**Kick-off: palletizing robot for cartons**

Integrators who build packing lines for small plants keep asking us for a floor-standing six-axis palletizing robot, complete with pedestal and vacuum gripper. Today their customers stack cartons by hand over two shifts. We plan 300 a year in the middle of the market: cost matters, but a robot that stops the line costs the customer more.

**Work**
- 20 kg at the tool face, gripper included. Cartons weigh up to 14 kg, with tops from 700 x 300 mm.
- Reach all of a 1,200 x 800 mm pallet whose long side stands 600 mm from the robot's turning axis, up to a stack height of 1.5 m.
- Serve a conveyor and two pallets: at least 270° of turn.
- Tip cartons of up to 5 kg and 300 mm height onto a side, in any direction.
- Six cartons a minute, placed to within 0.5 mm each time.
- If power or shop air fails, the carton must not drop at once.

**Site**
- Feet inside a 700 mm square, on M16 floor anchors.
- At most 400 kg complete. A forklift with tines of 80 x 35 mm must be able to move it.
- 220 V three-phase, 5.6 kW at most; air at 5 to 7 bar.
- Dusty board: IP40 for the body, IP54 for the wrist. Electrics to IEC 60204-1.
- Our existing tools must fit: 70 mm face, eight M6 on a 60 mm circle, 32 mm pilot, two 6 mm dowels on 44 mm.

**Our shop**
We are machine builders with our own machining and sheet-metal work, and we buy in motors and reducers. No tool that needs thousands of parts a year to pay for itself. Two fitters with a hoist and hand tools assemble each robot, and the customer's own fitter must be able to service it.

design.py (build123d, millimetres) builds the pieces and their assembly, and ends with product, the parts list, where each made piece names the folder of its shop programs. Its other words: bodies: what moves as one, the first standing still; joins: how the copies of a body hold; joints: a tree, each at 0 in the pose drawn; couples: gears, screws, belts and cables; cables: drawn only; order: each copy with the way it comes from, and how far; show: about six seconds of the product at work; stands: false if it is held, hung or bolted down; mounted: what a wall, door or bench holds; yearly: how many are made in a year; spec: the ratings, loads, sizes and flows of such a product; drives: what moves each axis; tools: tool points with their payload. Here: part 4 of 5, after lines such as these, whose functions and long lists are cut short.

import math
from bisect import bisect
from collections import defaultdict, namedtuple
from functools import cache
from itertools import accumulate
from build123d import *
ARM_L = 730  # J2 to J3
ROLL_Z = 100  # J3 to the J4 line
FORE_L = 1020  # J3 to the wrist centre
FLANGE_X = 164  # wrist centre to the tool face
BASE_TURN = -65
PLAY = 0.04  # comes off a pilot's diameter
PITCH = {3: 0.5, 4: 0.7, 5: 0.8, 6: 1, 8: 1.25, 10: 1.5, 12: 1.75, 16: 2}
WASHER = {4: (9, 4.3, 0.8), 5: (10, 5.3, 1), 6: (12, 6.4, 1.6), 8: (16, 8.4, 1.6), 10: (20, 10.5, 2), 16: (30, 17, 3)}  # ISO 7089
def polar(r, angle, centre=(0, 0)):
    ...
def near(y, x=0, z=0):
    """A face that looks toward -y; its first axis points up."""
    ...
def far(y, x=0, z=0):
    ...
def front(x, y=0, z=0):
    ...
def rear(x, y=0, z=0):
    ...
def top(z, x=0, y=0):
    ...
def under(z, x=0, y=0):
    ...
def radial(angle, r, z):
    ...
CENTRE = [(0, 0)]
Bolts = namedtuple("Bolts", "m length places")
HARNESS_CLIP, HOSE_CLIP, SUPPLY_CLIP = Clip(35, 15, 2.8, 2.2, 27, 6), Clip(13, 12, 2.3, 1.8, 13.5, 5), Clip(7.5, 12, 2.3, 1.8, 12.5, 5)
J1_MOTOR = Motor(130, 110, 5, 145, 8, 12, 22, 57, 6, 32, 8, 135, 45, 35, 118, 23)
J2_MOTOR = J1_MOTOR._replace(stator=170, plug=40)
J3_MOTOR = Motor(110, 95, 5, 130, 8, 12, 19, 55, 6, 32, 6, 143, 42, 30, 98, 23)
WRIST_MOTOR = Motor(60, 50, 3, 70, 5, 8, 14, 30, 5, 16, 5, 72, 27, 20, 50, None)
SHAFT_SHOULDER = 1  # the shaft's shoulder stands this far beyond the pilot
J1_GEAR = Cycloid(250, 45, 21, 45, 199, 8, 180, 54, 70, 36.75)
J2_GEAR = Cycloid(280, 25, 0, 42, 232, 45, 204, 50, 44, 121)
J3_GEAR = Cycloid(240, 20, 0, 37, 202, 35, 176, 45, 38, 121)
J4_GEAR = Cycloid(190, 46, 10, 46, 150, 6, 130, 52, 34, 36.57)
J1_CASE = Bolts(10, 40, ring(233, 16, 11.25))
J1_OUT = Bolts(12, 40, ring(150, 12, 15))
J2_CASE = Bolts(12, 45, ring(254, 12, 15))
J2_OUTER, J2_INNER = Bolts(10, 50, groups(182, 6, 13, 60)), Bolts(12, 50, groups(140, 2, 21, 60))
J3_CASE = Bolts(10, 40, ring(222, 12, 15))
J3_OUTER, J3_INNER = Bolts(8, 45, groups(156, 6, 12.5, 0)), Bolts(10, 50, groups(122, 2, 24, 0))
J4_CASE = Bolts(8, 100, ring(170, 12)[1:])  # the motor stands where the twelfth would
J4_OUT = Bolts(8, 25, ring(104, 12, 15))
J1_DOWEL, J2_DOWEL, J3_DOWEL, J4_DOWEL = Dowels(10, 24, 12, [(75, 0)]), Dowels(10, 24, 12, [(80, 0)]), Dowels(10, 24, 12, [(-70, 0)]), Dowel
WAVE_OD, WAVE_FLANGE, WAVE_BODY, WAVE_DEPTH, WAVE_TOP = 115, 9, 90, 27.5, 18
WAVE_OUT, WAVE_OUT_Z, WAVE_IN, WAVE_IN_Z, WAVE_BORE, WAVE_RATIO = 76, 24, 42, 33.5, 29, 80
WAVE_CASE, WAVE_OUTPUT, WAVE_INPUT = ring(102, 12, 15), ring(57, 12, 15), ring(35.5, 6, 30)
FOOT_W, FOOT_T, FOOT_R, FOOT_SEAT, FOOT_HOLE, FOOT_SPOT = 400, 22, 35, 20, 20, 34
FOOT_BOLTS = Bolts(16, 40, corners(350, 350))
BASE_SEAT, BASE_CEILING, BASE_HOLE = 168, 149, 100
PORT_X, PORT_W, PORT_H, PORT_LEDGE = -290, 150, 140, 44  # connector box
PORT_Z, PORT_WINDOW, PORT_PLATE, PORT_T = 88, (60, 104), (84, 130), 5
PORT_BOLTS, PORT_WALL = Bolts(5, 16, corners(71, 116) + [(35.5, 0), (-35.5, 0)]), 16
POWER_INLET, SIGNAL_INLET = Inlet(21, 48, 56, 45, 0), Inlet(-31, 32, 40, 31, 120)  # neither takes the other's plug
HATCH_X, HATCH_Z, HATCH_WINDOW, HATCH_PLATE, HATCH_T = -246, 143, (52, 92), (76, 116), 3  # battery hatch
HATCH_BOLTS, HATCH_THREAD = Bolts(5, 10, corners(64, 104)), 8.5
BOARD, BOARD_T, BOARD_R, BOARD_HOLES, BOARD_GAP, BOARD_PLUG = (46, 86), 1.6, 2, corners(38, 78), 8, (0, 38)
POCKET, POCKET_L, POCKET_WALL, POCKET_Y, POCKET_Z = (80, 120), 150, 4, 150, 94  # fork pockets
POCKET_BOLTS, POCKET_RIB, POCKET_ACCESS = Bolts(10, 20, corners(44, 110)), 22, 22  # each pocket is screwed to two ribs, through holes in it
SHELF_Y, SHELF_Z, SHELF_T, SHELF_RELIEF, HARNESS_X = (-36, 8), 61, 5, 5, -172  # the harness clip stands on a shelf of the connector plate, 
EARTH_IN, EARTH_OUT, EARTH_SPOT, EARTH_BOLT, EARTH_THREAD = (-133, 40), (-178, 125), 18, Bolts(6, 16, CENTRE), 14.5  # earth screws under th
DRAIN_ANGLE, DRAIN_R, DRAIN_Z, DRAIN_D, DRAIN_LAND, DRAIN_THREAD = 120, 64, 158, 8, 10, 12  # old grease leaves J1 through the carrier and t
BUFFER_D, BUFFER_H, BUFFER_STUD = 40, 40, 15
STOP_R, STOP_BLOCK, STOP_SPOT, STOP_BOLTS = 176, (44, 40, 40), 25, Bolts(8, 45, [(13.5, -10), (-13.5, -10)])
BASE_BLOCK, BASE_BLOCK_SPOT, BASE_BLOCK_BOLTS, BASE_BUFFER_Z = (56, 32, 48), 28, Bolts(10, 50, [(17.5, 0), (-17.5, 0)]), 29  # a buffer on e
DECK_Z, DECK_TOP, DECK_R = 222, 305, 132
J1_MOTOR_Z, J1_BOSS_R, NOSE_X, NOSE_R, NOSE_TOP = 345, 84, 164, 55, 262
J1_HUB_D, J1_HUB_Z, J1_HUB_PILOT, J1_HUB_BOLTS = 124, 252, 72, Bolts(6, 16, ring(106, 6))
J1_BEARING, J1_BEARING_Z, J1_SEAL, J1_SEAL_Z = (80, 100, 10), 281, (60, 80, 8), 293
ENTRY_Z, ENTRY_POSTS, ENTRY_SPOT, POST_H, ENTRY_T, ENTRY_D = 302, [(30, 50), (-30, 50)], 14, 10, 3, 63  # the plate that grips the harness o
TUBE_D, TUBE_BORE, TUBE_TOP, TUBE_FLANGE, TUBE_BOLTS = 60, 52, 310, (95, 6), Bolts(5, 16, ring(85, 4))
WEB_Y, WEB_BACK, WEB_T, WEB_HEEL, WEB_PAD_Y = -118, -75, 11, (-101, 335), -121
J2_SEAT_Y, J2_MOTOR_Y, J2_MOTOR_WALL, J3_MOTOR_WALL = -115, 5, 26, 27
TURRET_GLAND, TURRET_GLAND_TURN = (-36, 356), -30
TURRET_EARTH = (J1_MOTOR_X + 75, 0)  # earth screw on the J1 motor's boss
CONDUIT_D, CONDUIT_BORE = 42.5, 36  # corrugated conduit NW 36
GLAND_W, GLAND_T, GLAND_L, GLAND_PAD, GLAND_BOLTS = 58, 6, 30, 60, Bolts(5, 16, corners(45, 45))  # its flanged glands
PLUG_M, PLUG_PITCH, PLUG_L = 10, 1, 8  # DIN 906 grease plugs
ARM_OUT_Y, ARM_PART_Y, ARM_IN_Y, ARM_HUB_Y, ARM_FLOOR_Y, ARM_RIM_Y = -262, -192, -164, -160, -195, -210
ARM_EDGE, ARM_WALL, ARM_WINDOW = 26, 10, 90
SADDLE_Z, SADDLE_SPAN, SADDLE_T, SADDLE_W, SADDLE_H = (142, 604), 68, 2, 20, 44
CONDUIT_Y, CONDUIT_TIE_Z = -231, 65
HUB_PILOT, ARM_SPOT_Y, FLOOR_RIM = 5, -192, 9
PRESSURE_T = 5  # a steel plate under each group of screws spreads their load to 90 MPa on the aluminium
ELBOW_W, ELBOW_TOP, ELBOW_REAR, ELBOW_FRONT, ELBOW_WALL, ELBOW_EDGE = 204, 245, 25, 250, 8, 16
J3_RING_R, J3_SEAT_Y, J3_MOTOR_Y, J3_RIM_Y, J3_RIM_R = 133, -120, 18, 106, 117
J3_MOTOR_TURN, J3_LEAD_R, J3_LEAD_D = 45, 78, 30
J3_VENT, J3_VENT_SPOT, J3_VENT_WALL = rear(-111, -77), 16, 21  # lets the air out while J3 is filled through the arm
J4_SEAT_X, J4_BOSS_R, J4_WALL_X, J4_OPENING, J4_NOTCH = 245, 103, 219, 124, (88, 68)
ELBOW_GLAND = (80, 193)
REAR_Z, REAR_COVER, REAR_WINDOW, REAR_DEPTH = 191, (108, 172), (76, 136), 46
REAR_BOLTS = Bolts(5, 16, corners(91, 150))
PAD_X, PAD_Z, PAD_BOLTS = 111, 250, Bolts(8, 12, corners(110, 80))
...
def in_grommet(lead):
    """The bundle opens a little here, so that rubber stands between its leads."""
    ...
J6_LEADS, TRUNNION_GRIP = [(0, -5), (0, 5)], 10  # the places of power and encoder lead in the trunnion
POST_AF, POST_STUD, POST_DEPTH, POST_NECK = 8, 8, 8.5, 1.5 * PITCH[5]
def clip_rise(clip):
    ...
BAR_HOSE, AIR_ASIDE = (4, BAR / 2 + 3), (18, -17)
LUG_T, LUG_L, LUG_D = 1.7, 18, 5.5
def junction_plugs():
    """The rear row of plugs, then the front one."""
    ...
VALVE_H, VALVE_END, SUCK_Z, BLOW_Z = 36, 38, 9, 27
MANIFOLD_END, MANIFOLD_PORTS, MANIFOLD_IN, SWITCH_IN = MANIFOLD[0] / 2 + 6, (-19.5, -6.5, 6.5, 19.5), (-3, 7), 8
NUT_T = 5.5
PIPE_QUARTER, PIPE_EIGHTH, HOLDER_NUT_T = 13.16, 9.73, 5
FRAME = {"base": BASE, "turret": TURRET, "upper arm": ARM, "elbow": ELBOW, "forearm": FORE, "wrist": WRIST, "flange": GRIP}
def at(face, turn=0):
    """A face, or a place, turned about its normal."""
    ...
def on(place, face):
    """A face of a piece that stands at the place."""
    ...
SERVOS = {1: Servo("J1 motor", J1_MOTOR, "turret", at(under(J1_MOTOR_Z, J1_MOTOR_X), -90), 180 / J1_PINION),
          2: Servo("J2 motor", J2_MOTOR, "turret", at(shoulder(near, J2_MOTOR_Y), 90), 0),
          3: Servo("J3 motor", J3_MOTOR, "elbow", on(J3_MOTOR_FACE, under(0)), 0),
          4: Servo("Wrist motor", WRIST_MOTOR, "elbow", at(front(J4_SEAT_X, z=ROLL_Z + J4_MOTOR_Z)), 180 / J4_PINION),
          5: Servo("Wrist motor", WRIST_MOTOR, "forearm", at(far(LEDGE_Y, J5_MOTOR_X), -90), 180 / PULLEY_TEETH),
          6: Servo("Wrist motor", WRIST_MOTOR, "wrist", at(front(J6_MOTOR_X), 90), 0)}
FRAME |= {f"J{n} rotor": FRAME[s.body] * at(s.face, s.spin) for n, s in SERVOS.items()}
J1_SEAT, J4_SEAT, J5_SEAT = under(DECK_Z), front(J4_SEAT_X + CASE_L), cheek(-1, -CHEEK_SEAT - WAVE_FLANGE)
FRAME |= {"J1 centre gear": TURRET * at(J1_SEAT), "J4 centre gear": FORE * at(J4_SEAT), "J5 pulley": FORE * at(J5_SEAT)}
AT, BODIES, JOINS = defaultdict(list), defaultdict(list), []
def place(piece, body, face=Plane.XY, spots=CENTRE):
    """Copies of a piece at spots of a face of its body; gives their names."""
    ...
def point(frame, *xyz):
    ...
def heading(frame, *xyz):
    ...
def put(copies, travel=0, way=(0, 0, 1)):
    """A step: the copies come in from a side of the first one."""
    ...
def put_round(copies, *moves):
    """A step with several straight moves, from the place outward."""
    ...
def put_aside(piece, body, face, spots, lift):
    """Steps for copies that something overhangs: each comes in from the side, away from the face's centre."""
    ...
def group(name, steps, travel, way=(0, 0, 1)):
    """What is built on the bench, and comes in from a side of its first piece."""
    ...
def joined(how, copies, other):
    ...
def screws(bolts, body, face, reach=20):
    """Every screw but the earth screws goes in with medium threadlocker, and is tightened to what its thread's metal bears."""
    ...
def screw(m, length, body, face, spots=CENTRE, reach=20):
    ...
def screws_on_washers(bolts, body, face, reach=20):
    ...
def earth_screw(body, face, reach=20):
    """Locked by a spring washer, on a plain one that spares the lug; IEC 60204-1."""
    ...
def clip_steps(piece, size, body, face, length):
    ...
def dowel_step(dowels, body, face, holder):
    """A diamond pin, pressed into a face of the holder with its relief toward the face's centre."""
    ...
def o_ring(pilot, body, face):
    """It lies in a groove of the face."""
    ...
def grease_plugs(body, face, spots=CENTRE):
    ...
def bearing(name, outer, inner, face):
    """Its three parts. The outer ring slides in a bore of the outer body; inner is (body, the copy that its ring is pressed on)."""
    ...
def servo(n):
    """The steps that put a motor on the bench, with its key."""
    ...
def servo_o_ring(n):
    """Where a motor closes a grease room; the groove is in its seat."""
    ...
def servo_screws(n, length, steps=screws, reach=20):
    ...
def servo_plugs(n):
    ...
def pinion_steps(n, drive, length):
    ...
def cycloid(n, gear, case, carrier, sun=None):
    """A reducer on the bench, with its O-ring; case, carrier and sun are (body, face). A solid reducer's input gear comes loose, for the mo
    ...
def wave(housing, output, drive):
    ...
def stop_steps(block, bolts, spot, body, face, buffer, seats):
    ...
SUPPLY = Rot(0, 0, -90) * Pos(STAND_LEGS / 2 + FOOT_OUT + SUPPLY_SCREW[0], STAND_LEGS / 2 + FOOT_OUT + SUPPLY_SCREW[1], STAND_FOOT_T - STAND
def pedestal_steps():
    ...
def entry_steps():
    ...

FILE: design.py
def j1_steps():
    wheel, tube = top(J1_HUB_Z), top(BASE_SEAT)
    on_wheel = lambda face: at(J1_SEAT).inverse() * at(face)
    reducer = [*cycloid(1, J1_GEAR, ("turret", J1_SEAT), ("base", J1_SEAT), ("J1 centre gear",)), put(place("J1 centre gear", "J1 centre gear", on_wheel(wheel)), 40),
               screws(J1_HUB_BOLTS, "J1 centre gear", on_wheel(wheel.offset(J1_WHEEL_WEB)), 40),
               put(bearing("J1 bearing", "turret", ("J1 centre gear", "J1 centre gear-1"), top(J1_BEARING_Z)), 30)]
    column = [put(place("Turret", "turret")), put(joined("press", place("Tube seal", "turret", under(J1_SEAL_Z + J1_SEAL[2])), "Turret-1"), 120),
              *group("J1 reducer", reducer, 120), screws(J1_CASE, "turret", J1_SEAT.offset(J1_GEAR.flange - J1_GEAR.sunk), 40),
              o_ring(J1_GEAR.bore, "base", J1_SEAT.offset(J1_GEAR.out_z)), *group("base", base_steps(), 100, (0, 0, -1)), screws(J1_OUT, "base", under(BASE_CEILING), 170),
              put(place("Cable tube", "base", tube), 340, (0, 0, -1)), screws(TUBE_BOLTS, "base", under(BASE_SEAT - TUBE_FLANGE[1]), 180)]
    return [*group("column", column, 100), *put_aside("Washer M16", "base", top(FOOT_SEAT), FOOT_BOLTS.places, 10),
            *put_aside("Screw M16x40", "base", top(FOOT_SEAT + WASHER[16][2]), FOOT_BOLTS.places, 45), *pocket_steps(), grease_plugs("turret", top(DECK_TOP - 3), DECK_PLUGS), *entry_steps(),
            put(place("Earth lug", "turret", BOND), 30), *earth_screw("turret", on(BOND, top(LUG_T))),
            servo_o_ring(1), *group("J1 motor", servo(1) + pinion_steps(1, J1_DRIVE, 20), 120, (0, 0, -1)), servo_screws(1, 25), put(servo_plugs(1), 20)]


PORT, HATCH, BOARD_Z = rear(PORT_X, z=PORT_Z), top(HATCH_Z, HATCH_X), HATCH_Z - BOARD_GAP
HARNESS, EARTH, BOND = at(top(SHELF_Z + SHELF_T, HARNESS_X), -90), at(ROOF_EARTH, 180), at(top(J1_MOTOR_Z, *TURRET_EARTH), 90)


def pocket_steps():
    steps = []
    for face in POCKET_SEATS:
        steps += [put(place("Fork pocket", "base", on(face, at(near(POCKET_L / 2, z=POCKET[1] / 2), -90))), 60, (0, 1, 0)), *screws_on_washers(POCKET_BOLTS, "base", face.offset(POCKET_WALL), POCKET[1])]
    return steps


def base_steps():
    port = [put(place("Connector plate", "base", PORT)), put(joined("weld", place("Harness shelf", "base", top(SHELF_Z, PORT_X)), "Connector plate-1"), 30, (1, 0, 0)),
            *(put(place(name, "base", PORT.offset(PORT_T), [(0, inlet.y)]), 40) for name, inlet in INLETS.items()), screw(4, 8, "base", PORT.offset(PORT_T + 3), SOCKET_HOLES),
            *clip_steps("Harness clip", HARNESS_CLIP, "base", HARNESS, 8)]  # a longer screw would catch on the sill of the window
    hatch = [put(place("Battery hatch", "base", HATCH)), put(place("Board spacer", "base", under(HATCH_Z, HATCH_X), BOARD_HOLES), 20), screw(3, 6, "base", HATCH.offset(HATCH_T), BOARD_HOLES),
             put(place("Battery board", "base", under(BOARD_Z, HATCH_X)), 20), screw(3, 6, "base", under(BOARD_Z - BOARD_T, HATCH_X), BOARD_HOLES)]
    return [put(place("Base", "base")), *group("sockets", port, SHELF_L + 30), screws(PORT_BOLTS, "base", PORT.offset(PORT_T)), *group("battery", hatch, 60), screws(HATCH_BOLTS, "base", HATCH.offset(HATCH_T)),
            *stop_steps("Base stop block", BASE_BLOCK_BOLTS, BASE_BLOCK_SPOT, "base", J1_STOP, "Base buffer", BASE_BUFFERS), dowel_step(J1_DOWEL, "base", top(BASE_SEAT), "Base-1"),
            o_ring(DRAIN_LAND, "base", DRAIN_IN), grease_plugs("base", DRAIN_OUT),
            put(place("Earth lug", "base", EARTH), 150), *earth_screw("base", on(EARTH, top(LUG_T)), 150), *earth_screw("base", top(FOOT_SEAT, *EARTH_OUT))]


def input_gear_steps(n, gear, case, carrier, bolts, motor_screw, end_screw):
    """J2 and J3: the reducer goes in from the arm's side; the input gear is keyed and screwed to the motor on the bench, and comes with it from the other."""
    motor, (body, face) = SERVOS[n].motor, case
    foot = motor.pilot_h + SHAFT_SHOULDER
    drive = [*servo(n), put(place(f"J{n} reducer input", f"J{n} rotor", top(foot)), 70),
             screw(motor.end_m, end_screw, f"J{n} rotor", top(foot + hub_length(motor) + INPUT_WEB), reach=100), put(servo_plugs(n), 20)]
    return [*group(f"J{n} reducer", cycloid(n, gear, case, carrier), 200), screws(bolts, body, face.offset(gear.flange)), servo_o_ring(n),
            *group(f"J{n} motor", drive, 260, (0, 0, -1)), servo_screws(n, motor_screw), o_ring(gear.bore, carrier[0], carrier[1].offset(gear.out_z))]


def j2_steps():
    return [*input_gear_steps(2, J2_GEAR, ("turret", shoulder(near, J2_SEAT_Y)), ("upper arm", near(J2_SEAT_Y)), J2_CASE, 25, 25),
            grease_plugs("turret", shoulder(far, RING_BACK_Y), TURRET_PLUGS), *(step for face in STOP_SEATS for step in stop_steps("Stop block", STOP_BOLTS, STOP_SPOT, "turret", face, "Arm buffer", [STOP_BUFFER])),
            put(place("Conduit gland", "turret", TURRET_GLAND_SEAT), 30), screws(GLAND_BOLTS, "turret", TURRET_GLAND_SEAT.offset(GLAND_T), 30)]


def hub_steps(k, pressure_plate):
    z, _, _, circles = ARM_HUBS[k]
    floor = near(ARM_SPOT_Y, z=z)
    return [put([copy for turn in (0, 120, 240) for copy in place(pressure_plate, "upper arm", at(floor, turn))], 80),
            *(screws(bolts, "upper arm", floor.offset(PRESSURE_T), 80) for bolts in circles), grease_plugs("upper arm", floor)]


def arm_steps():
    steps = [put(place("Upper arm", "upper arm"))]
    steps += [dowel_step(dowel, "upper arm", far(ARM_HUB_Y - HUB_PILOT, z=z), "Upper arm-1") for (z, *_), dowel in zip(ARM_HUBS, ARM_DOWELS)]
    for z, out in zip(SADDLE_Z, (65, -65)):
        roof = at(far(ARM_OUT_Y + ARM_WALL, z=z), 90)
        saddle = place("Conduit saddle", "upper arm", roof)
        nuts = joined("press", place("Clinch nut M6", "upper arm", on(roof, top(SADDLE_T)), SADDLE_NUTS), saddle[0])
        steps += [{"group": saddle[0].lower(), "steps": [put(saddle), put(nuts, 50)]}, {**put_round(saddle, (0, 0, 3), (0, out, 0), (0, 0, -80)), "put": ["@" + saddle[0].lower()]},
                  screw(6, 16, "upper arm", near(ARM_OUT_Y + 1), [hole for hole in SADDLE_HOLES if hole[0] == z])]
    return [*group("upper arm", steps, 80, (0, -1, 0)), *hub_steps(0, "Shoulder pressure plate")]


def j4_steps():
    case, wheel = front(J4_SEAT_X, z=ROLL_Z), under(J4_HUB.z)
    gearbox = [put(place("Gear case", "elbow", case)), put(joined("press", place("Sleeve seal", "elbow", case.offset(CASE_SEAL_Z)), "Gear case-1"), 60),
               *(grease_plugs("elbow", on(case, radial(angle, CASE_R - 0.5, CASE_PLUG_Z))) for angle in CASE_PLUGS),
               servo_o_ring(4), dowel_step(flipped_dowels(CASE_DOWEL), "elbow", on(case, under(0)), "Gear case-1")]
    seat_face, out = case.offset(CASE_L), front(J4_OUT_X)
    reducer = [*cycloid(4, J4_GEAR, ("elbow", seat_face), ("forearm", J4_SEAT), ("J4 centre gear",)), put(place("J4 centre gear", "J4 centre gear", wheel), 30),
               screws(J4_HUB_BOLTS, "J4 centre gear", wheel.offset(J4_WHEEL_WEB), 30),
               put(bearing("J4 bearing", "elbow", ("J4 centre gear", "J4 centre gear-1"), case.offset(CASE_WALL - J4_BEARING[2])), 30, (0, 0, -1))]
    # the motor comes last, through the rear window, and leaves the same way with the forearm in place
    motor = servo(4) + pinion_steps(4, J4_DRIVE, 10)
    way_out = put_round(motor[0]["put"], (0, 0, -70), (REAR_Z - ROLL_Z - J4_MOTOR_Z, 0, 0), (0, 0, -220))
    flange = [put(place("Roll flange", "forearm", front(ROLL_X))), dowel_step(J4_DOWEL, "forearm", rear(ROLL_X + ROLL_PILOT), "Roll flange-1"),
              dowel_step(ROOT_DOWEL, "forearm", front(ROOT_X), "Roll flange-1")]
    return [*group("J4 gear case", gearbox, 60), screws(CASE_BOLTS, "elbow", case.offset(CASE_SEAT), 40), *group("J4 reducer", reducer, 60),
            screws(J4_CASE, "elbow", seat_face.offset(J4_GEAR.flange - J4_GEAR.sunk), 30),
            o_ring(J4_GEAR.bore, "forearm", out), put(place("Cable sleeve", "forearm", rear(J4_OUT_X)), 130, (0, 0, -1)), screws(SLEEVE_BOLTS, "forearm", out.offset(SLEEVE_FLANGE[1])),
            *group("roll flange", flange, 40), *screws_on_washers(J4_OUT, "forearm", front(ROLL_X + ROLL_SEAT), 30),
            {"group": "J4 motor", "steps": motor}, {**way_out, "put": ["@J4 motor"]}, servo_screws(4, 16, reach=220), grease_plugs("elbow", J4_ACCESS, J4_ACCESS_HOLES)]


REAR, JUNCTION = rear(ELBOW_REAR, z=REAR_Z), far(ELBOW_WALL - ELBOW_W / 2, *ELBOW_GLAND)


def elbow_steps():
    steps = [put(place("Elbow housing", "elbow")), *input_gear_steps(3, J3_GEAR, ("elbow", near(J3_SEAT_Y)), ("upper arm", near(J3_SEAT_Y, z=ARM_L)), J3_CASE, 25, 20),
             grease_plugs("elbow", J3_VENT), put_round(place("Junction block", "elbow", JUNCTION), (-2, 0, 0), (0, 0, 60), (0, -200, 0)),
             put(place("Conduit gland", "elbow", ELBOW_GLAND_SEAT), 30), screws(SPLITTER_BOLTS, "elbow", ELBOW_GLAND_SEAT.offset(GLAND_T), 30), *j4_steps()]
    cover = [put(place("Elbow cover", "elbow", REAR)), put(place("Cable gland", "elbow", REAR.offset(REAR_DEPTH), [REAR_GLAND]), 20)]
    return [*group("elbow", steps, 80, (0, 1, 0)), *hub_steps(1, "Elbow pressure plate"), put(place("Motor hood", "elbow", far(J3_RIM_Y)), 150), screws(HOOD_BOLTS, "elbow", far(J3_RIM_Y + HOOD_T)),
            *group("elbow cover", cover, 60), screws(REAR_BOLTS, "elbow", REAR.offset(COVER_FLANGE), 50)]


def j6_steps():
    seat_face, housing = front(J6_SEAT_X), front(J6_MOTOR_X)
    on_rotor = lambda z: top(z - J6_MOTOR_X)
    drive = [put(place("J6 housing", "wrist", housing)), dowel_step(J6_DOWEL, "wrist", rear(J6_MOTOR_X), "J6 housing-1"), *group("J6 motor", servo(6), 50, (0, 0, -1)), servo_screws(6, 16)]
    unit = [put(wave(("wrist", seat_face), ("flange", under(FLANGE_X - J6_SEAT_X)), ("J6 rotor", on_rotor(J6_SEAT_X)))),
            put(place("Input hub", "J6 rotor", on_rotor(J6_SEAT_X - WAVE_IN_Z)), 30, (0, 0, -1)), screw(3, 10, "J6 rotor", under(J6_SEAT_X - WAVE_IN_Z - INPUT_T - J6_MOTOR_X), WAVE_INPUT)]
    return [*group("J6 drive", drive, 150), screws(J6_BOLTS, "wrist", housing.offset(J6_SPOT), 50), *group("J6 reducer", unit, 70), screw(4, 16, "wrist", seat_face.offset(WAVE_FLANGE), WAVE_CASE),
            put(joined("press", place("Trunnion grommet", "wrist", near(-CHEEK_SEAT - J5_BEARING[2])), "Trunnion-1"), 60), put(place("Tool flange", "flange", under(TOOL_T)), 30), screws(TOOL_BOLTS, "flange", under(TOOL_T - TOOL_SEAT)),
            put(joined("press", place("Dowel 6x16", "flange", top(-GRIP_DOWEL), TOOL_DOWELS[:1]), "Tool flange-1"), 20, (0, 0, -1)),
            dowel_step(TOOL_PIN, "flange", under(0), "Tool flange-1")]


def pulley_steps(body, face, travel):
    return [put(place("Pulley", body, face), travel), put(place("Set screw M4x4", body, on(face, front(key_floor(WRIST_MOTOR) + WRIST_MOTOR.key + 4, z=PULLEY_HUB / 2))), 10)]


def j5_steps():
    stub, trunnion, support, ledge = under(-WAVE_IN_Z), near(-WRIST_Y), cheek(-1, CHEEK_SEAT), far(LEDGE_Y, J5_MOTOR_X)
    unit = wave(("forearm", J5_SEAT), ("wrist", near(CHEEK_SEAT + WAVE_FLANGE)), ("J5 pulley",))
    steps = [put(place("Wrist body", "wrist"), 200, (1, 0, 0)), put(unit, 100, (0, 0, -1)), screw(4, 16, "forearm", cheek(1, CHEEK_SEAT + WAVE_FLANGE), WAVE_CASE, 50),
             screw(4, 20, "wrist", near(WRIST_INNER), WAVE_OUTPUT, 170), put(place("Trunnion", "wrist", trunnion), 80), screws(TRUNNION_BOLTS, "wrist", trunnion.offset(TRUNNION_SPOT), 70),
             put(bearing("J5 bearing", "forearm", ("wrist", "Trunnion-1"), support), 60), put(place("Bearing housing", "forearm", support), 60),
             screw(4, 16, "forearm", support.offset(HOUSING_T), WAVE_CASE, 50), put(place("Pulley shaft", "J5 pulley", stub), 30), screw(3, 10, "J5 pulley", stub.offset(INPUT_T), WAVE_INPUT, 30),
             put(joined("press", place("Key 5x16", "J5 pulley", on(stub, front(key_floor(WRIST_MOTOR), z=STUB_KEY_Z))), "Pulley shaft-1"), 20), *pulley_steps("J5 pulley", stub.offset(INPUT_T), 40)]
    drive = [*servo(5), put(place("Motor plate", "forearm", ledge), 50), *servo_screws(5, 16, screws_on_washers),
             *pulley_steps("J5 rotor", top(BELT_Y - PULLEY_MIDDLE - LEDGE_Y), 40)]
    steps += [*group("J5 drive", drive, 160), *screws_on_washers(Bolts(5, 16, PLATE_SLOTS), "forearm", ledge.offset(MOTOR_PLATE_T), 30),
              # the endless belt is slid on together with both pulleys, and tensioned by the motor plate
              {"put": place("Belt", "forearm", at(far(BELT_Y, J5_MOTOR_X), 90)), "in_place": "wound"}]
    return steps


PULLEY_MIDDLE = (PULLEY_HUB + PULLEY_L) / 2


def forearm_steps():
    tube = [put(place("Forearm", "forearm", front(ROOT_X))), dowel_step(NECK_DOWEL, "forearm", front(NECK_END + NECK_SEAT), "Forearm-1")]
    steps = [put(place("Wrist fork", "forearm")), *group("forearm tube", tube, 40, (0, 0, -1)), screws(NECK_BOLTS, "forearm", rear(NECK_END - NECK_T), 330), *j5_steps(), *j6_steps(),
             put(place("Wrist junction block", "forearm", WRIST_BLOCK), 60), screws(WRIST_BLOCK_BOLTS, "forearm", WRIST_BLOCK.offset(JUNCTION_EAR), 50)]
    for way in (1, -1):
        face = at(cheek(way, FORK_SIDE), 90 * way)
        steps += [put(place("Wrist gasket", "forearm", face), 50), put(place("Washer M4", "forearm", face, WRIST_COVER_HOLES), 20), put(place("Wrist cover", "forearm", on(face, top(GASKET_GAP))), 50),
                  screw(4, 16, "forearm", on(face, top(GASKET_GAP + COVER_FLANGE)), WRIST_COVER_HOLES, 30)]
    steps += clip_steps("Hose clip", HOSE_CLIP, "forearm", at(top(FORK_R, CLIP_X, -HOSE_CLIP.screw), 90), 10)
    return [*group("forearm", steps, 60, (1, 0, 0)), *put_aside(f"Screw M{ROOT_BOLTS.m}x{ROOT_BOLTS.length}", "forearm", front(ROOT_X + ROOT_SEAT), ROOT_BOLTS.places, 60)]


PAD = top(PAD_Z, PAD_X)


def valve_steps():
    floor = PAD.offset(BOX_T)
    tray = [put(place("Valve tray", "elbow", PAD))]
    tray += [put(joined("press", place("Clinch nut M4", "elbow", on(PAD, under(z)), spots), "Valve tray-1"), 20) for z, spots in ((0, VALVE_HOLES), (TRAY_H - BOX_T, LID_BOLTS.places))]
    steps = [*group("valve tray", tray, 20), screws(PAD_BOLTS, "elbow", floor, 130), put(place("Valve", "elbow", floor, [(0, VALVE_Y)]), 130),
             put(place("Ejector", "elbow", floor, [(0, -VALVE_Y)]), 130), screws(VALVE_BOLTS._replace(places=VALVE_HOLES), "elbow", floor.offset(VALVE_H), 100)]
    for port in BOX_PORTS:
        face = on(PAD, port_face(port))
        steps += [put(place("Cable gland" if port.gland == CABLE_GLAND else "Hose gland", "elbow", face), 20), put(place(f"Gland nut M{port.gland.m}", "elbow", on(face, under(-BOX_T))), 15)]
    return steps + [put(place("Valve lid", "elbow", PAD), 130), screws(LID_BOLTS, "elbow", PAD.offset(VALVE_BOX[2]))]


BAR_Z, BAR_Y = -GRIP_T - BAR / 2, (FRAME_W - BAR) / 2
BRACKET_Z = -GRIP_T - BAR - BRACKET_T
HOLDER_Z = BRACKET_Z - 32

def gripper_steps():
    steps = [put(place("Gripper plate", "flange", top(-GRIP_T)))]
    long_bars = [copy for turn in (0, 180) for copy in place("Long bar", "flange", Rot(0, 0, turn) * at(front(0, z=BAR_Z), 90), [(BAR_Y, 0)])]
    steps += [put(long_bars, 40, (0, 1, 0)), *(put([nut], 320, (math.copysign(1, x), 0, 0)) for nut, (x, _) in zip(place("Slot nut", "flange", top(-GRIP_T - SLOT_LIP), GRIP_BOLTS), GRIP_BOLTS)),
              *screws_on_washers(Bolts(6, 20, GRIP_BOLTS), "flange", top(0))]
    for way in (1, -1):
        end = Rot(0, 0, 90 - 90 * way)
        holes = [(CROSS_X, y + v) for y in (-BRACKET_Y, BRACKET_Y) for _, v in BRACKET_BOLTS] + [(CROSS_X, v) for _, v in INNER_BOLTS]
        holes.sort(key=lambda hole: abs(hole[1]))
        cross = [put(place("Cross bar", "flange", on(end, far(0, CROSS_X, BAR_Z))))]
        nuts = place("Slot nut", "flange", end * at(under(-GRIP_T - BAR + SLOT_LIP), -90), [(y, x) for x, y in holes])
        cross += [put([nut], 120, (math.copysign(1, y), 0, 0)) for nut, (_, y) in zip(nuts, holes)]
        spots = [(CUP_X, y) for y in CUP_YS] + [(INNER_X, y) for y in INNER_YS]
        cross += [put(place("Cup bracket", "flange", on(end, top(BRACKET_Z, CROSS_X)), [(0, -BRACKET_Y), (0, BRACKET_Y)]), 20, (0, 0, -1)),
                  put(place("Inner cup bracket", "flange", on(end, top(BRACKET_Z, CROSS_X))), 20, (0, 0, -1)), screw(6, 12, "flange", on(end, under(BRACKET_Z)), holes)]
        for spot in spots:
            foot = end * Pos(*spot, HOLDER_Z)
            holder = [put(place("Cup holder", "flange", foot)), put(place("Holder nut", "flange", foot * Pos(0, 0, BRACKET_Z - HOLDER_Z - HOLDER_NUT_T)), 50),
                      put(place("Cup fitting", "flange", foot) + place("Cup", "flange", foot), 30, (0, 0, -1))]
            cross += [*group(f"cup {len(AT['Cup'])}", holder, 50, (0, 0, -1)), put(place("Holder nut", "flange", foot * Pos(0, 0, BRACKET_Z + BRACKET_T - HOLDER_Z)), 40),
                      put(place("Push-in elbow" if spot[0] == CUP_X else "Push-in tee", "flange", foot * Pos(0, 0, STEM_L) * Rot(0, 0, 180)), 20)]
        steps += group(f"cross bar {len(AT['Cross bar'])}", cross, 60, (0, 1, 0))
    steps += [screws(FRAME_BOLTS, "flange", at(face(way * (FRAME_W / 2 - SLOT_DEEP), z=BAR_Z), 90)) for face, way in ((far, 1), (near, -1))]
    steps += [put(place("Manifold", "flange", top(0, y=MANIFOLD_Y)), 30), screws(MANIFOLD_BOLTS, "flange", top(MANIFOLD[2], y=MANIFOLD_Y)),
              *clip_steps("Hose clip", HOSE_CLIP, "flange", top(0, y=GRIP_CLIP_Y), 10)]
    ties = [copy for x in BAR_TIES for copy in place("Bar tie", "flange", at(front(x, -BAR_Y, BAR_Z), -90))]
    steps += [{"put": joined("tie", ties, long_bars[0]), "in_place": "tied"}]
    return [*group("gripper", steps, 40, (0, 0, -1)), screw(6, 20, "flange", under(-GRIP_T), TOOL_HOLES, 40)]


ORDER = [*pedestal_steps(), *j1_steps(), *j2_steps(), *arm_steps(), *elbow_steps(), *forearm_steps(), *valve_steps(), *gripper_steps(),
         {"put": place("Conduit tie", "upper arm", top(CONDUIT_TIE_Z, y=CONDUIT_Y)), "in_place": "tied"}]


# Cables and hoses

def via(body, *spot, way=None, face=Plane.XY):
    """A point on a cable's way, in its body's frame or on a face of it."""
    frame = FRAME[body] * at(face)
    return [body, point(frame, *spot), way and heading(frame, *way)]


def cable(d, finish, *stations):
    """Where no direction is given, the cable runs smoothly from its last point to its next."""
    for before, station, after in zip(stations, stations[1:], stations[2:]):
        a, b, c = (Vector(s[1]) for s in (before, station, after))
        station[2] = station[2] or list((b - a).normalized() + (c - b).normalized())
    return {"d": d, "finish": finish, "through": [[body, spot, [round(v, 4) for v in Vector(way).normalized()]] for body, spot, way in stations]}


def into_motor(n, k):
    """A lead's end in a motor's POWER or ENCODER plug, or where it leaves a wrist motor."""
    _, motor, body, face, _ = SERVOS[n]
    socket, m = motor_sockets(motor)[k]
    return via(body, 0, 0, PLUG_OUT[m] if motor.plug else 0, way=(0, 0, -1), face=on(face, socket))


J4_PLUGS, GRIPPER_PLUG = (POWER, ENCODER), 2


def elbow_plug(k):
    return via("elbow", *SPLITTER_PLUGS[k][0], SPLITTER[2] + SPLITTER_PLUG_L, way=(0, 0, 1), face=JUNCTION)


def potted(ahead, out):
    """A lead that leaves the underside of the elbow's block."""
    return via("elbow", -SPLITTER[0] / 2, ahead, out, way=(-1, 0, 0), face=JUNCTION)


def wrist_plug(row, n, k, way=1):
    """At the wrist the forearm's leads end in the rear row, each beside the plug of its motor's lead in the front row."""
    return via("forearm", *junction_plugs()[row][wrist_column(n, k)], JUNCTION_H, way=(0, 0, way), face=WRIST_BLOCK)


def wrist_column(n, k):
    return k if n == 6 else 3 - k


def wrist_z(n, k):
    return junction_plugs()[0][wrist_column(n, k)][0]


BASE_LOOP = [(135, 88, 92), (80, 88, 90), (25, 90, 84), (-30, 94, 74), (-85, 98, 62), (-140, 104, 50), (-195, 112, 38), (-250, 120, 28), (-300, 128, 22)]  # angle, radius, height
LOOP_Z, LOOP_TURN, LOOP_BEND, HARNESS_Z = 19, 54, 62, SHELF_Z + SHELF_T + clip_rise(HARNESS_CLIP)


def up_the_tube(lead, *over):
    """From its socket through the harness clip, loosely round the base's hollow, up the J1 tube and through the entry grommet.
    1.4 m take J1's twist, 110 degrees a metre, and the loose turn lets the connector plate come 200 out with its shelf."""
    (left, rise), (x, y), last = lead.clip, in_grommet(lead), Rot(0, 0, 180 - BASE_TURN)
    return [via("base", SOCKET_BACK, lead.socket.y + lead.pins[0], PORT_Z + lead.pins[1], way=(1, 0, 0)), *over,
            *(via("base", HARNESS_X + end, left, HARNESS_Z + rise, way=(1, 0, 0)) for end in (-9, 9)),
            *(via("base", *polar(r + left, angle), z + rise) for angle, r, z in BASE_LOOP),
            *(via("base", *polar(LOOP_TURN + left, angle, (-LOOP_TURN, LOOP_BEND)), LOOP_Z + rise, way=(*polar(1, angle - 90), 0), face=last) for angle in (130, 65, 0)),
            via("base", left, rise, LOOP_Z + LOOP_BEND, way=(0, 0, 1), face=last),
            *(via("turret", x, y, z, way=(0, 0, 1)) for z in (TUBE_TOP - 4, ENTRY_Z + POST_H + ENTRY_T + 2))]


def down_the_forearm(n, k, y, z):
    """From the elbow's block through the J4 sleeve to the wrist's block; it twists over the forearm's length."""
    height = wrist_z(n, k)
    return [potted(8 + 12 * k, 22 + 2 * y), via("elbow", 116 + 6 * k, y - 46, ROLL_Z + 10 + z), via("elbow", 184, y, ROLL_Z + z, way=(1, 0, 0)), via("elbow", SLEEVE_END - 10, y, ROLL_Z + z, way=(1, 0, 0)),
            via("forearm", ROOT_X + 20, y, z, way=(1, 0, 0)), via("forearm", NECK_END + 25, 2 * y, 1.5 * z, way=(1, 0, 0)), via("forearm", 800, -52, height),
            via("forearm", WRIST_BLOCK_X - 36, -120, height, way=(1, 0, 0)), wrist_plug(0, n, k, -1)]


def to_j5(k):
    z = wrist_z(5, k)
    return [wrist_plug(1, 5, k), via("forearm", WRIST_BLOCK_X - 20, -130, z, way=(-1, 0, 0)), via("forearm", 838, -72, z), via("forearm", 808, -10, 0.6 * z, way=(0, 1, 0)), into_motor(5, k)]


def to_j6(k):
    """One and three quarter turns lie in the cheek like a clock spring, and take J5's range."""
    radii = {angle: (47, 40)[k] for angle in range(-90, 406, 45)} | {450: (46, 39)[k], 495: (40, 34)[k], 540: (31, 26)[k]}
    coil = [via("forearm", FORE_L + polar(r, angle)[0], -130 + (angle + 90) / 36, polar(r, angle)[1]) for angle, r in radii.items()]
    return [wrist_plug(1, 6, k), *coil,
            *(via("wrist", 0, y, J6_LEADS[k][1], way=(0, 1, 0)) for y in (-CHEEK_SEAT - J5_BEARING[2] - 2, TRUNNION_GRIP - CHEEK_SEAT - J5_BEARING[2])), into_motor(6, k)]


def through_gland(port):
    """Along x through a gland of the valve box."""
    ends = (port.gland.height, -port.gland.thread)[::-port.end]
    return [via("elbow", 0, 0, z, way=(0, 0, port.end), face=on(PAD, port_face(port))) for z in ends]


def valve_port(end, y, z, way=1):
    return via("elbow", PAD_X + end * VALVE_END, y, PAD_Z + BOX_T + z, way=(way, 0, 0))


SPIRAL_X, SPIRAL_R, SPIRAL_PITCH, SPIRAL_TURNS = 905, 25, 14, 7


def to_the_gripper(aside, end):
    """Vacuum hose and switch cable are one twin line, 14 across. Its bow beside the forearm takes J4; between the clips that squeeze it on the fork and on the gripper
    it is a self-retracting spiral, which pays out 0.7 m for J5 and J6 and leaves no loop to hang."""
    y, low = aside - HOSE_CLIP.screw, FORK_R + clip_rise(HOSE_CLIP)
    spiral = [via("forearm", SPIRAL_X + polar(SPIRAL_R, angle - 90)[0], y - SPIRAL_PITCH * angle / 360, low + SPIRAL_R + polar(SPIRAL_R, angle - 90)[1],
                  way=(polar(1, angle)[0], -SPIRAL_PITCH / (2 * math.pi * SPIRAL_R), polar(1, angle)[1])) for angle in range(0, 360 * SPIRAL_TURNS + 1, 90)]
    return [via("elbow", 300, 4 * aside + 30, 310), via("elbow", 366 - aside, y + 166, 268), via("forearm", 484, y + 226, 122), via("forearm", 620, y + 164, 94), via("forearm", 748, y + 40, 88),
            *(via("forearm", CLIP_X + x, y, low, way=(1, 0, 0)) for x in (-7, 7)), *spiral, via("forearm", 970 + y, -148, 68), via("forearm", 1000 + y, -166, -10), via("forearm", 1036 + y, -160, -100),
            *(via("flange", aside, GRIP_CLIP_Y + v, clip_rise(HOSE_CLIP), way=(0, 1, 0)) for v in (-8, 6)), via("flange", *end, MANIFOLD[2] / 2, way=(0, 1, 0))]


def along_the_arm(x, y):
    return [via("upper arm", x, CONDUIT_Y + y, z, way=(0, 0, 1)) for z in (40, CONDUIT_TIE_Z, *SADDLE_Z)]


def to_the_cups(way):
    """The nearest hose of each end is tied along the long bar; each of the others feeds an inner cup, whose tee passes the vacuum on to an outer one."""
    high = HOLDER_Z + STEM_L + 11
    end = lambda x, y, z=high: via("flange", way * x, y, z, way=(way, 0, 0))
    port = lambda k: end(MANIFOLD_END, MANIFOLD_Y + MANIFOLD_PORTS[k], MANIFOLD[2] / 2)
    hoses = [[port(0), *(end(x, BAR_HOSE[0] - BAR_Y, BAR_Z + BAR_HOSE[1]) for x in BAR_TIES[2:]), end(CUP_X - 18, CUP_YS[0])]]
    for k, y in enumerate(INNER_YS, 1):
        hoses += [[port(k), via("flange", way * 91, (MANIFOLD_Y + MANIFOLD_PORTS[k] + y) / 2, 3), end(INNER_X - 18, y)],
                  [end(INNER_X + 18, y), via("flange", way * (INNER_X + CUP_X) / 2, (y + CUP_YS[k]) / 2, high), end(CUP_X - 18, CUP_YS[k])]]
    return hoses


BLACK, BLUE, ORANGE, GREEN, EARTH_WIRE = "black rubber", "#1f5fb4 plastic", "orange plastic", "green plastic", "#b4c428 plastic"
SOCKET_BACK = PORT_X - PORT_T + 16
TRUNKS = [(POWER_TRUNK, ORANGE, -6.5, [(-9, -22, 353), (-24, -52, 371)]), (SIGNAL_TRUNK, GREEN, 9, [(10, -20, 356), (-14, -67, 366)])]  # with their places in the conduit, and their bends toward it
WRIST_LEADS = [(k, FLYING_LEADS[k], colour) for k, colour in ((POWER, ORANGE), (ENCODER, GREEN))]
CONDUIT = cable(CONDUIT_D, "black plastic", *(via("turret", TURRET_GLAND[0], WEB_PAD_Y - out, TURRET_GLAND[1], way=(0, -1, 0)) for out in (GLAND_IN, GLAND_L)),
                via("turret", 44, -234, 322, way=(1, 0, -0.15)), via("turret", 156, -234, 400), *along_the_arm(0, 0), via("upper arm", 9, -233, 672), via("upper arm", 88, -256, 802),
                *(via("elbow", ELBOW_GLAND[0], ELBOW_GLAND_Y - out, ELBOW_GLAND[1], way=(0, 1, 0)) for out in (GLAND_L, GLAND_IN)))


def in_the_conduit(shift):
    """A trunk keeps to its side of the corrugated conduit, and runs straight on through the elbow's wall into the junction block."""
    aside, middle, stations = Vector(shift, 0, 0), CONDUIT["through"] + [via("elbow", ELBOW_GLAND[0], ELBOW_WALL - ELBOW_W / 2, ELBOW_GLAND[1], way=(0, 1, 0))], []
    for (_, _, last), (body, spot, way) in zip(middle[:1] + middle, middle):
        aside -= (Vector(last) + Vector(way)) * aside.dot(Vector(way)) / (1 + Vector(last).dot(Vector(way)))
        stations.append([body, [round(v, 3) for v in Vector(spot) + aside], way])
    return stations


# Supply, all from the control cabinet through the two unlike sockets on the base:
#   motors     six servo drivers behind the cabinet's breaker, each with its own current limit, 220 V three-phase;
#              J1 8.5 A (25 A peak), J2 15 A (35 A), J3 8.2 A (22 A), J4 2.8 A (8.4 A), J5 and J6 2.8 A (4.4 A, the 137 N m of their strain wave gears);
#              power socket (46 A), then 4 x 2.5 mm2 to J1 (12 across, plug 30 A), 4 x 6 mm2 to J2 (16 across, plug 70 A), and the power trunk (17 across) to the elbow:
#              4 x 2.5 mm2 for J3 (plug 30 A), 4 x 0.75 mm2 each for J4 to J6. Its cores run unbroken through the potted junction block into the leads of J3, J5 and J6;
#              J4 plugs in there (16 A), and J5 and J6 at the wrist's junction block (16 A)
#   brakes     24 V, 3.5 A in all, from the cabinet's brake relays; a pair in each motor's power lead
#   encoders   5 V, 0.9 A in all, from the drivers; signal socket, a lead each to J1 and J2, the signal trunk for J3 to J6
#   back-up    3.6 V, 0.6 mA, from the battery board in the base to the signal socket, and so to every encoder
#   gripper    24 V, 0.3 A, from the cabinet's fused I/O board through the signal trunk: the valve's two coils, and the vacuum switch on the manifold
#   air        5 to 7 bar, 100 l/min, from the cabinet's service unit with check valve, 10 l receiver and pressure switch: if the shop's air fails,
#              the receiver runs the ejector for 10 s, in which the controller sets the carton down
#   earth      a core in every power lead earths that motor and its link; 6 mm2 each from the power socket to the lugs in the base and on the turret; the site's own bond goes under the screw on the foot
#   stop       the two-channel loop of cabinet, pendant and gate opens the drivers' contactors and lets the brakes close
# From the elbow's block the leads are pulled through conduit, tube and sleeve with bare crimped contacts, which then snap into their keyed housings; each housing's cord grip takes pull and twist off them.
CABLES = [
    cable(J1_POWER.d, ORANGE, *up_the_tube(J1_POWER), via("turret", -30, 41, 375), via("turret", -99, 82, 403), into_motor(1, POWER)),
    cable(J1_SIGNAL.d, GREEN, *up_the_tube(J1_SIGNAL, via("base", -226, 2, 109)), via("turret", -36, 0, 400), via("turret", -50, 78, 430), via("turret", -112, 106, 432), into_motor(1, ENCODER)),
    cable(J2_POWER.d, ORANGE, *up_the_tube(J2_POWER), via("turret", 12, 28, 410), via("turret", 55, 67, 469), into_motor(2, POWER)),
    cable(J2_SIGNAL.d, GREEN, *up_the_tube(J2_SIGNAL), via("turret", 26, 50, 400), via("turret", 56, 104, 490), into_motor(2, ENCODER)),
    CONDUIT,
    *(cable(lead.d, colour, *up_the_tube(lead), *(via("turret", *spot) for spot in bend), *in_the_conduit(shift)) for lead, colour, shift, bend in TRUNKS),
    *(cable(d, colour, potted(-14, out), via("elbow", 58 + 6 * k, -56 - 10 * k, 94 + 4 * k), via("elbow", J3_LEAD_R, aside, -J3_MOTOR_Y - 8, way=(0, 0, 1), face=J3_MOTOR_FACE),
            via("elbow", J3_LEAD_R, aside, 6, way=(0, 0, 1), face=J3_MOTOR_FACE), into_motor(3, k)) for k, d, colour, out, aside in ((POWER, J1_POWER.d, ORANGE, 26, -4), (ENCODER, 6, GREEN, 10, 7))),
    *(cable(d, colour, elbow_plug(J4_PLUGS[k]), via("elbow", 124, 9 + 2 * k, 226 - 10 * k), into_motor(4, k)) for k, d, colour in WRIST_LEADS),
    *(cable(d, colour, *down_the_forearm(n, k, y, 9 * k - 4.5)) for n, y in ((5, 4.5), (6, -4.5)) for k, d, colour in WRIST_LEADS),
    *(cable(d, colour, *way(k)) for way in (to_j5, to_j6) for k, d, colour in WRIST_LEADS),
    # valve and vacuum switch; the loop lets the elbow cover come 130 off
    cable(CABLE_GLAND.line, BLACK, elbow_plug(GRIPPER_PLUG), via("elbow", 76, 30, 208, way=(0, 1, 0)), via("elbow", 56, 56, 194, way=(-1, 0, -0.4)), via("elbow", 34, 28, 176, way=(0, -1, -0.3)),
          *(via("elbow", x, 0, REAR_Z + REAR_GLAND[0], way=(-1, 0, 0)) for x in (4, -38)),
          via("elbow", -98, 6, 207), via("elbow", -78, 18, 282), *through_gland(CABLE_IN), via("elbow", PAD_X - 13, VALVE_Y, PAD_Z + BOX_PORT_Z, way=(1, 0, 0))),
    cable(CABLE_GLAND.line, BLACK, via("elbow", PAD_X + 13, VALVE_Y, PAD_Z + BOX_PORT_Z, way=(1, 0, 0)), *through_gland(SWITCH_OUT), *to_the_gripper(4, (SWITCH_IN, MANIFOLD_Y - MANIFOLD[1] / 2))),
    # back-up cells and earth; their loops let the hatch lift 150, and the connector plate come 200 out
    cable(4, BLACK, via("base", *BOARD_PLUG, BOARD_T, way=(0, 0, 1), face=under(BOARD_Z, HATCH_X)), via("base", -216, -52, 92), via("base", -176, -56, 56), via("base", -200, -56, 20),
          via("base", -236, -54, 40), via("base", -244, -48, 74), via("base", SOCKET_BACK, SIGNAL_INLET.y - 9, PORT_Z, way=(-1, 0, 0))),
    cable(TURRET_BOND.d, EARTH_WIRE, via("base", SOCKET_BACK, POWER_INLET.y + 12, PORT_Z + 11, way=(1, 0, 0)), via("base", -200, 46, 92), via("base", -160, 48, 52), via("base", -196, 54, 18),
          via("base", -236, 58, 56), via("base", -206, 54, 108), via("base", LUG_L, 0, LUG_D / 2, way=(-1, 0, -0.2), face=EARTH)),
    cable(TURRET_BOND.d, EARTH_WIRE, *up_the_tube(TURRET_BOND), via("turret", -15, 41, 346), via("turret", -43, 53, 351), via("turret", LUG_L, 0, LUG_D / 2, way=(-1, 0, 0), face=BOND)),
    # air: from the clip on a foot to the tie on the conduit the hose is 2.5 m long, of which J1's ends need 1.6, and the rest lies on the floor as a bow
    cable(HOSE_GLAND.line, BLUE, ["base", [-900, -240, 4], [1, 0, 0]], *(via("base", 0, y, clip_rise(SUPPLY_CLIP), way=(0, -1, 0), face=SUPPLY) for y in (24, -24)),
          *(["base", [x, y, 4], None] for x, y in ((30, -560), (-50, -810), (-320, -940), (-580, -900))), ["base", [-600, -750, 4], [1, 0.9, 0]], ["base", [-420, -630, 190], None], ["base", [-208, -420, 440], None],
          via("turret", 28, -276, 196), via("turret", 164, -270, 350), *along_the_arm(*AIR_ASIDE), via("upper arm", 34, -249, 668), via("upper arm", 98, -282, 808),
          via("elbow", 14, -190, 228), via("elbow", -48, -60, 268), *through_gland(AIR_IN), valve_port(-1, VALVE_Y, SUCK_Z)),
    # on to the ejector's nozzle or its blow-off port, and vacuum to the cups
    *(cable(6, BLUE, valve_port(1, VALVE_Y, z), via("elbow", PAD_X + 66, 0, PAD_Z + BOX_T + z, way=(0, -1, 0)), valve_port(1, -VALVE_Y, z, -1)) for z in (SUCK_Z, BLOW_Z)),
    cable(HOSE_GLAND.line, BLUE, via("elbow", PAD_X + 9, -VALVE_Y, PAD_Z + BOX_PORT_Z, way=(1, 0, 0)), *through_gland(VACUUM_OUT),
          *to_the_gripper(MANIFOLD_IN[0], (MANIFOLD_IN[0], MANIFOLD_Y - MANIFOLD[1] / 2 - MANIFOLD_IN[1]))),
    *(cable(6, BLACK, *hose) for way in (1, -1) for hose in to_the_cups(way)),
]

# Pieces

RED, DARK, ALU_CAST, STEEL, ALU = "#d8323a paint", "black paint", "aluminium A356", "mild steel S235", "aluminium 6061-T6"
MADE = [("cast iron", DARK, ["Base"]), ("cast iron", RED, ["Turret"]), (ALU_CAST, DARK, ["Wrist cover"]),
        (ALU_CAST, RED, ["Upper arm", "Elbow housing", "Elbow cover", "Forearm", "Wrist fork", "Wrist body"]),
        (STEEL, DARK, ["Pedestal top", "Pedestal leg", "Pedestal rail", "Pedestal foot", "Fork pocket", "Connector plate", "Harness shelf", "Battery hatch"]), (STEEL, "zinc steel", ["Motor plate", "Entry plate"]),
        ("steel DC01", DARK, ["Valve tray", "Valve lid"]), ("steel DC01", "zinc steel", ["Conduit saddle"]), ("ABS", "black plastic", ["Motor hood"]), ("rubber NBR", "black rubber", ["Wrist gasket"]),
        ("case-hardening steel 16MnCr5", "steel", ["J1 pinion", "J1 centre gear", "J4 pinion", "J4 centre gear"]),
        ("steel C45", "blackened steel", ["Cable tube", "Cable sleeve", "Stop block", "Base stop block", "Trunnion", "Pulley shaft", "Input hub", "Tool flange", "Shoulder pressure plate", "Elbow pressure plate"]),
        (ALU, DARK, ["Gear case", "J6 housing"]), (ALU, RED, ["Roll flange"]), (ALU, "aluminium", ["Bearing housing", "Gripper plate", "Cup bracket", "Inner cup bracket"]),
        ("aluminium 6063-T6", "aluminium", ["Long bar", "Cross bar"]), ("FR4", "green plastic", ["Battery board"])]


def threads(face, spots, m, depth, pitch=None, male=False):
    """Threads that go from a face against its normal."""
    return [{"male": male, "d": m, "pitch": pitch or PITCH[m], "from": point(at(face), *spot, 0), "to": point(at(face), *spot, -depth)} for spot in spots]


def bought(name, material, finish, grams, screwed=None, **more):
    return {"bought": name, "material": material, "finish": finish, "grams": grams, **({"threads": screwed} if screwed else {}), **more}


def motor_pieces(kind, motor, rating, grams):
    name = f"AC servo motor {motor.square} mm, 220 V {rating}, shaft oil seal, 24 V brake, absolute encoder, thermal protector" + ("" if motor.plug else ", flying leads with differently keyed plugs")
    sockets = [t for face, m in motor_sockets(motor) for t in threads(face, CENTRE, m, 9, 1)] if motor.plug else None
    return {f"{kind} stator": bought(name, "steel", DARK, 0.544 * grams), f"{kind} brake": bought(name, "steel", DARK, 0.17 * grams, sockets), f"{kind} encoder": bought(name, "aluminium", DARK, 0.04 * grams),
            f"{kind} rotor": bought(name, "steel", "steel", 0.23 * grams, threads(top(motor.shaft_l), CENTRE, motor.end_m, 2.2 * motor.end_m)), f"{kind} bearing": bought(name, "steel", "steel", 0.0075 * grams),
            f"{kind} seal": bought(name, "rubber NBR", "black rubber", 0.001 * grams)}


def cycloid_pieces(n, gear, circles, hub, name, grams, finish):
    holes = [t for bolts in circles for t in threads(top(gear.out_z), bolts.places, bolts.m, thread_depth(bolts))]
    return {f"J{n} reducer case": bought(name, "steel", finish, 0.35 * grams), f"J{n} reducer carrier": bought(name, "steel", "steel", 0.58 * grams, holes),
            f"J{n} reducer input": bought(name, "steel", "steel", 0.028 * grams, hub and threads(under(hub.z), hub.bolts.places, hub.bolts.m, hub.t - 1)),
            f"J{n} reducer main bearing": bought(name, "steel", "steel", 0.02 * grams), f"J{n} reducer seal": bought(name, "rubber NBR", "black rubber", 0.002 * grams)}


def bearing_pieces(piece, name, grams):
    return {f"{piece} {part}": bought(name, "steel", "steel", share * grams) for part, share in (("outer ring", 0.47), ("inner ring", 0.41), ("balls", 0.12))}


WAVE, CUP = "strain wave reducer unit 25, hollow shaft, 80:1, 63 N m, with crossed roller bearing", "bellows suction cup 60 mm, 1.5 folds, silicone, G1/4 male, 95 N"
QUARTER_PITCH, EIGHTH_PITCH = 1.337, 0.907
BOUGHT = {
    **motor_pieces("J1 motor", J1_MOTOR, "1.5 kW, 7.2 N m, 2000 rpm", 9000),
    **motor_pieces("J2 motor", J2_MOTOR, "2.9 kW, 14 N m, 3000 rpm at most", 12000),
    **motor_pieces("J3 motor", J3_MOTOR, "1.5 kW, 7.2 N m, 3000 rpm at most", 6600),
    **motor_pieces("Wrist motor", WRIST_MOTOR, "400 W, 1.27 N m, 5000 rpm at most", 1500),
    **cycloid_pieces(1, J1_GEAR, (J1_OUT, TUBE_BOLTS), J1_HUB, "hollow cycloidal reducer 100C, 36.75:1, 980 N m, tilting moment 2450 N m (4900 in an emergency stop)", 19500, "steel"),
    **cycloid_pieces(2, J2_GEAR, (J2_OUTER, J2_INNER), None, "cycloidal reducer 160E, 121:1, 1570 N m", 26400, "steel"),
    **cycloid_pieces(3, J3_GEAR, (J3_OUTER, J3_INNER), None, "cycloidal reducer 80E, 121:1, 780 N m", 13100, "steel"),
    **cycloid_pieces(4, J4_GEAR, (J4_OUT, SLEEVE_BOLTS), J4_HUB, "hollow cycloidal reducer 27C, 36.57:1, 265 N m", 8500, DARK),
    "Wave unit housing": bought(WAVE, "steel", "blackened steel", 1330), "Wave unit output": bought(WAVE, "steel", "steel", 520, threads(top(WAVE_OUT_Z), WAVE_OUTPUT, 4, 10)),
    "Wave unit input": bought(WAVE, "steel", "steel", 150, threads(under(-WAVE_IN_Z), WAVE_INPUT, 3, 5.6)),
    **bearing_pieces("J1 bearing", "thin section ball bearing 6816, 80 x 100 x 10", 150), **bearing_pieces("J4 bearing", "thin section ball bearing 6807, 35 x 47 x 7", 29),
    **bearing_pieces("J5 bearing", "thin section ball bearing 6812 2RS, 60 x 78 x 10", 103),
    "Tube seal": bought("rotary shaft seal 60 x 80 x 8, type A, nbr", "rubber NBR", "black rubber", 28), "Sleeve seal": bought("rotary shaft seal 28 x 40 x 7, type A, nbr", "rubber NBR", "black rubber", 10),
    "Key 6x32": bought("parallel key DIN6885 A 6 x 6 x 32, steel C45", "steel", "steel", 9), "Key 5x16": bought("parallel key DIN6885 A 5 x 5 x 16, steel C45", "steel", "steel", 3),
    **{f"Diamond pin {d}x{length}": bought(f"diamond locating pin {d} x {length}, hardened steel, shank p6, head {d - PLAY:g}", "steel", "steel", grams) for (d, length, *_), grams in ((J1_DOWEL, 11), (J4_DOWEL, 2.7))},
    "End washer M8": bought("large washer ISO7094 M8", "steel", "zinc steel", 13), "End washer M5": bought("large washer ISO7094 M5", "steel", "zinc steel", 4),
    "Pulley": bought("timing pulley HTD 5M, 24 teeth, for a 9 mm belt, bore 14 with keyway", "aluminium", "aluminium", 36, threads(front(13.5, z=PULLEY_HUB / 2), CENTRE, 4, 4.2)),
    "Belt": bought("timing belt HTD 5M, 85 teeth, 8 wide", "rubber", "black rubber", 14, flexible=True),
    "Grease plug": bought("taper screw plug DIN906 M10x1, steel, hexagon socket 5", "steel", "zinc steel", 4, threads(top(0), CENTRE, PLUG_M, PLUG_L, PLUG_PITCH, True)),
    **{piece: bought("polyurethane stop buffer 40 x 40, M8 stud, 600 J over 24 mm at 60 kN", "rubber", "#d8b84a plastic", 75, threads(top(0), CENTRE, 8, BUFFER_STUD, male=True)) for piece in ("Base buffer", "Arm buffer")},
    "Conduit gland": bought("flanged conduit gland for 42.5 mm corrugated conduit NW 36, with strain relief", "PA6", "black plastic", 36),
    **{f"Motor plug M{m}": bought(f"keyed circular cable plug M{m}, {rating}", "zinc", "blackened steel", grams, threads(top(0), CENTRE, m, 7, 1, True))
       for m, rating, grams in ((40, "630 V, 70 A", 280), (23, "630 V, 30 A", 90), (12, "encoder, 30 V, 2 A", 16))},
    "Power socket": bought("circular supply inlet socket, square flange, shell 48, keyed, 500 V, 46 A", "aluminium", "dark grey paint", 190),
    "Signal socket": bought("circular signal socket, square flange, shell 32, keyed, 50 V, 5 A", "aluminium", "dark grey paint", 70),
    "Junction block": bought("potted harness splitter, moulded on both trunks, with three keyed plugs, 400 V, 16 A", "PA6", "grey plastic", 190, threads(under(0), SPLITTER_BOLTS.places, SPLITTER_BOLTS.m, 11)),
    "Wrist junction block": bought("harness connector block, eight keyed plugs with cord grips, 400 V, 16 A", "PA6", "grey plastic", 75),
    "Board spacer": bought("brass spacer M3, 8 long, tapped through", "brass", "brass", 1.3, threads(top(BOARD_GAP), CENTRE, 3, BOARD_GAP)),
    **{piece: bought(f"rubber-lined pipe clamp DIN3016 {math.ceil(clip.d)} x {clip.width}, hole for M{clip.m}", "steel", "zinc steel", grams)
       for piece, clip, grams in (("Harness clip", HARNESS_CLIP, 23), ("Hose clip", HOSE_CLIP, 7), ("Supply clip", SUPPLY_CLIP, 6))},
    **{piece: bought("nylon cable tie 4.8 x 200", "PA6", "black plastic", 1.4, flexible=True) for piece in ("Bar tie", "Conduit tie")},
    "Earth lug": bought("bare ring terminal 6 mm2, M6", "copper", "steel", 2), "Spring washer": bought("spring lock washer DIN7980 M6", "spring steel", "zinc steel", 0.5),
    "Entry grommet": bought("slit cable entry grommet for a 63 mm hole, seven cables of 4.8 to 17, with strain relief", "rubber", "black rubber", 20),
    "Trunnion grommet": bought("slit cable entry grommet for a 46 mm hole, two cables of 6 and 7, with strain relief", "rubber", "black rubber", 22),
    "Entry post": bought("male-female hexagon standoff M5 x 10 + 8, 8 across flats, brass", "brass", "brass", 4.64,
                         [*threads(top(-POST_NECK), CENTRE, 5, POST_STUD - POST_NECK, male=True), *threads(top(POST_H), CENTRE, 5, POST_DEPTH)]),
    **{piece: bought(f"nylon cable gland M{size.m} x 1.5 for {size.line} mm", "PA6", "black plastic", grams, threads(top(0), CENTRE, size.m, size.thread, GLAND_PITCH, True))
       for piece, size, grams in (("Cable gland", CABLE_GLAND, 3), ("Hose gland", HOSE_GLAND, 6))},
    **{f"Gland nut M{size.m}": bought(f"nylon locknut M{size.m} x 1.5", "PA6", "black plastic", 1, threads(top(GLAND_NUT_T), CENTRE, size.m, GLAND_NUT_T, GLAND_PITCH)) for size in (CABLE_GLAND, HOSE_GLAND)},
    "Valve": bought("twin 2/2 solenoid valve G1/8, one normally open and one normally closed, 24 V 2 x 3 W, with push-in fittings", "aluminium", "aluminium", 170),
    "Ejector": bought("vacuum ejector, nozzle 1.5, with silencer, filter, check valve, blow-off port and push-in fittings", "aluminium", "aluminium", 120),
    "Manifold": bought("vacuum manifold, eight outlets, with 24 V vacuum switch", "aluminium", "aluminium", 130),
    "Slot nut": bought("T-slot nut for profile, slot 8, M6, steel", "steel", "zinc steel", 8, threads(top(1.2), CENTRE, 6, NUT_T + 1.2)),
    "Cup holder": bought("suction cup holder M14 x 1, G1/4 and G1/8", "brass", "steel", 70, [*threads(top(STEM_L), CENTRE, STEM_M, STEM_L - 14, 1, True),
                         *threads(under(0), CENTRE, PIPE_QUARTER, 11, QUARTER_PITCH), *threads(top(STEM_L), CENTRE, PIPE_EIGHTH, 8, EIGHTH_PITCH)]),
    "Holder nut": bought("panel nut M14 x 1", "brass", "steel", 6, threads(top(HOLDER_NUT_T), CENTRE, STEM_M, HOLDER_NUT_T, 1)),
    "Cup fitting": bought(CUP, "brass", "brass", 25, threads(top(9.5), CENTRE, PIPE_QUARTER, 9.5, QUARTER_PITCH, True)), "Cup": bought(CUP, "silicone", "#b5453c plastic", 19, flexible=True),
    "Push-in elbow": bought("push-in elbow G1/8 for 6 mm tube", "brass", "black plastic", 11, threads(top(0), CENTRE, PIPE_EIGHTH, 6, EIGHTH_PITCH, True)),
    "Push-in tee": bought("push-in tee G1/8 for 6 mm tube", "brass", "black plastic", 14, threads(top(0), CENTRE, PIPE_EIGHTH, 6, EIGHTH_PITCH, True)),
}
BRIGHT = {f"Screw M{bolts.m}x{bolts.length}" for bolts in (J2_OUTER, J2_INNER, J3_OUTER, FOOT_BOLTS)} | {"Screw M6x16", "Screw M8x25"}

STANDARD = {"Screw": "ISO4762 {}", "Set screw": "ISO4026 {}", "Clinch nut": "CLINCH {}", "Dowel": "ISO2338 {}", "Washer": "ISO7089 {}", "O-ring": "ORING {}x2"}
PIECES = {name: {"folder": name.lower().replace(" ", "_"), "material": material, "finish": finish} for material, finish, names in MADE for name in names} | BOUGHT
PIECES |= {name: {"bought": STANDARD[kind].format(size), **({"finish": "zinc steel"} if name in BRIGHT else {})} for name in AT if name not in PIECES for kind, size in [name.rsplit(" ", 1)]}


def hinge(name, body, moves, axis=(0, 0, 1), span=None):
    return {"name": name, "type": "hinge", "on": body, "moves": moves, "at": point(FRAME[moves], 0, 0, 0), "axis": heading(FRAME[moves], *axis), **({"range": span} if span else {})}


def in_unit(follows, drive, ratio, sun, output):
    return {"follows": follows, "drive": drive, "ratio": ratio, "between": [sun, output], "unit": True}


def drive(n, copy, rated, peak, speed):
    return {"joint": f"J{n}", "by": [f"{SERVOS[n].kind} {part}-{copy}" for part in ("stator", "rotor")], "rated": rated, "peak": peak, "speed": speed, "brake": True}


def pose(seconds, j1, j2, j3, j6, j4=0, tilt=0):
    return {"move": {"J1": j1, "J2": j2, "J3": j3, "J4": j4, "J5": tilt - j2 - j3, "J6": j6}, "seconds": seconds}


ROBOT_KG, PEDESTAL_KG, GRIPPER_KG = 230, 75, 5

if __name__ == "__main__":
    assembly = Compound(children=[
        *[spot * make_pedestal_top() for spot in AT["Pedestal top"]],  # Pedestal top
        *[spot * make_pedestal_leg() for spot in AT["Pedestal leg"]],  # Pedestal leg
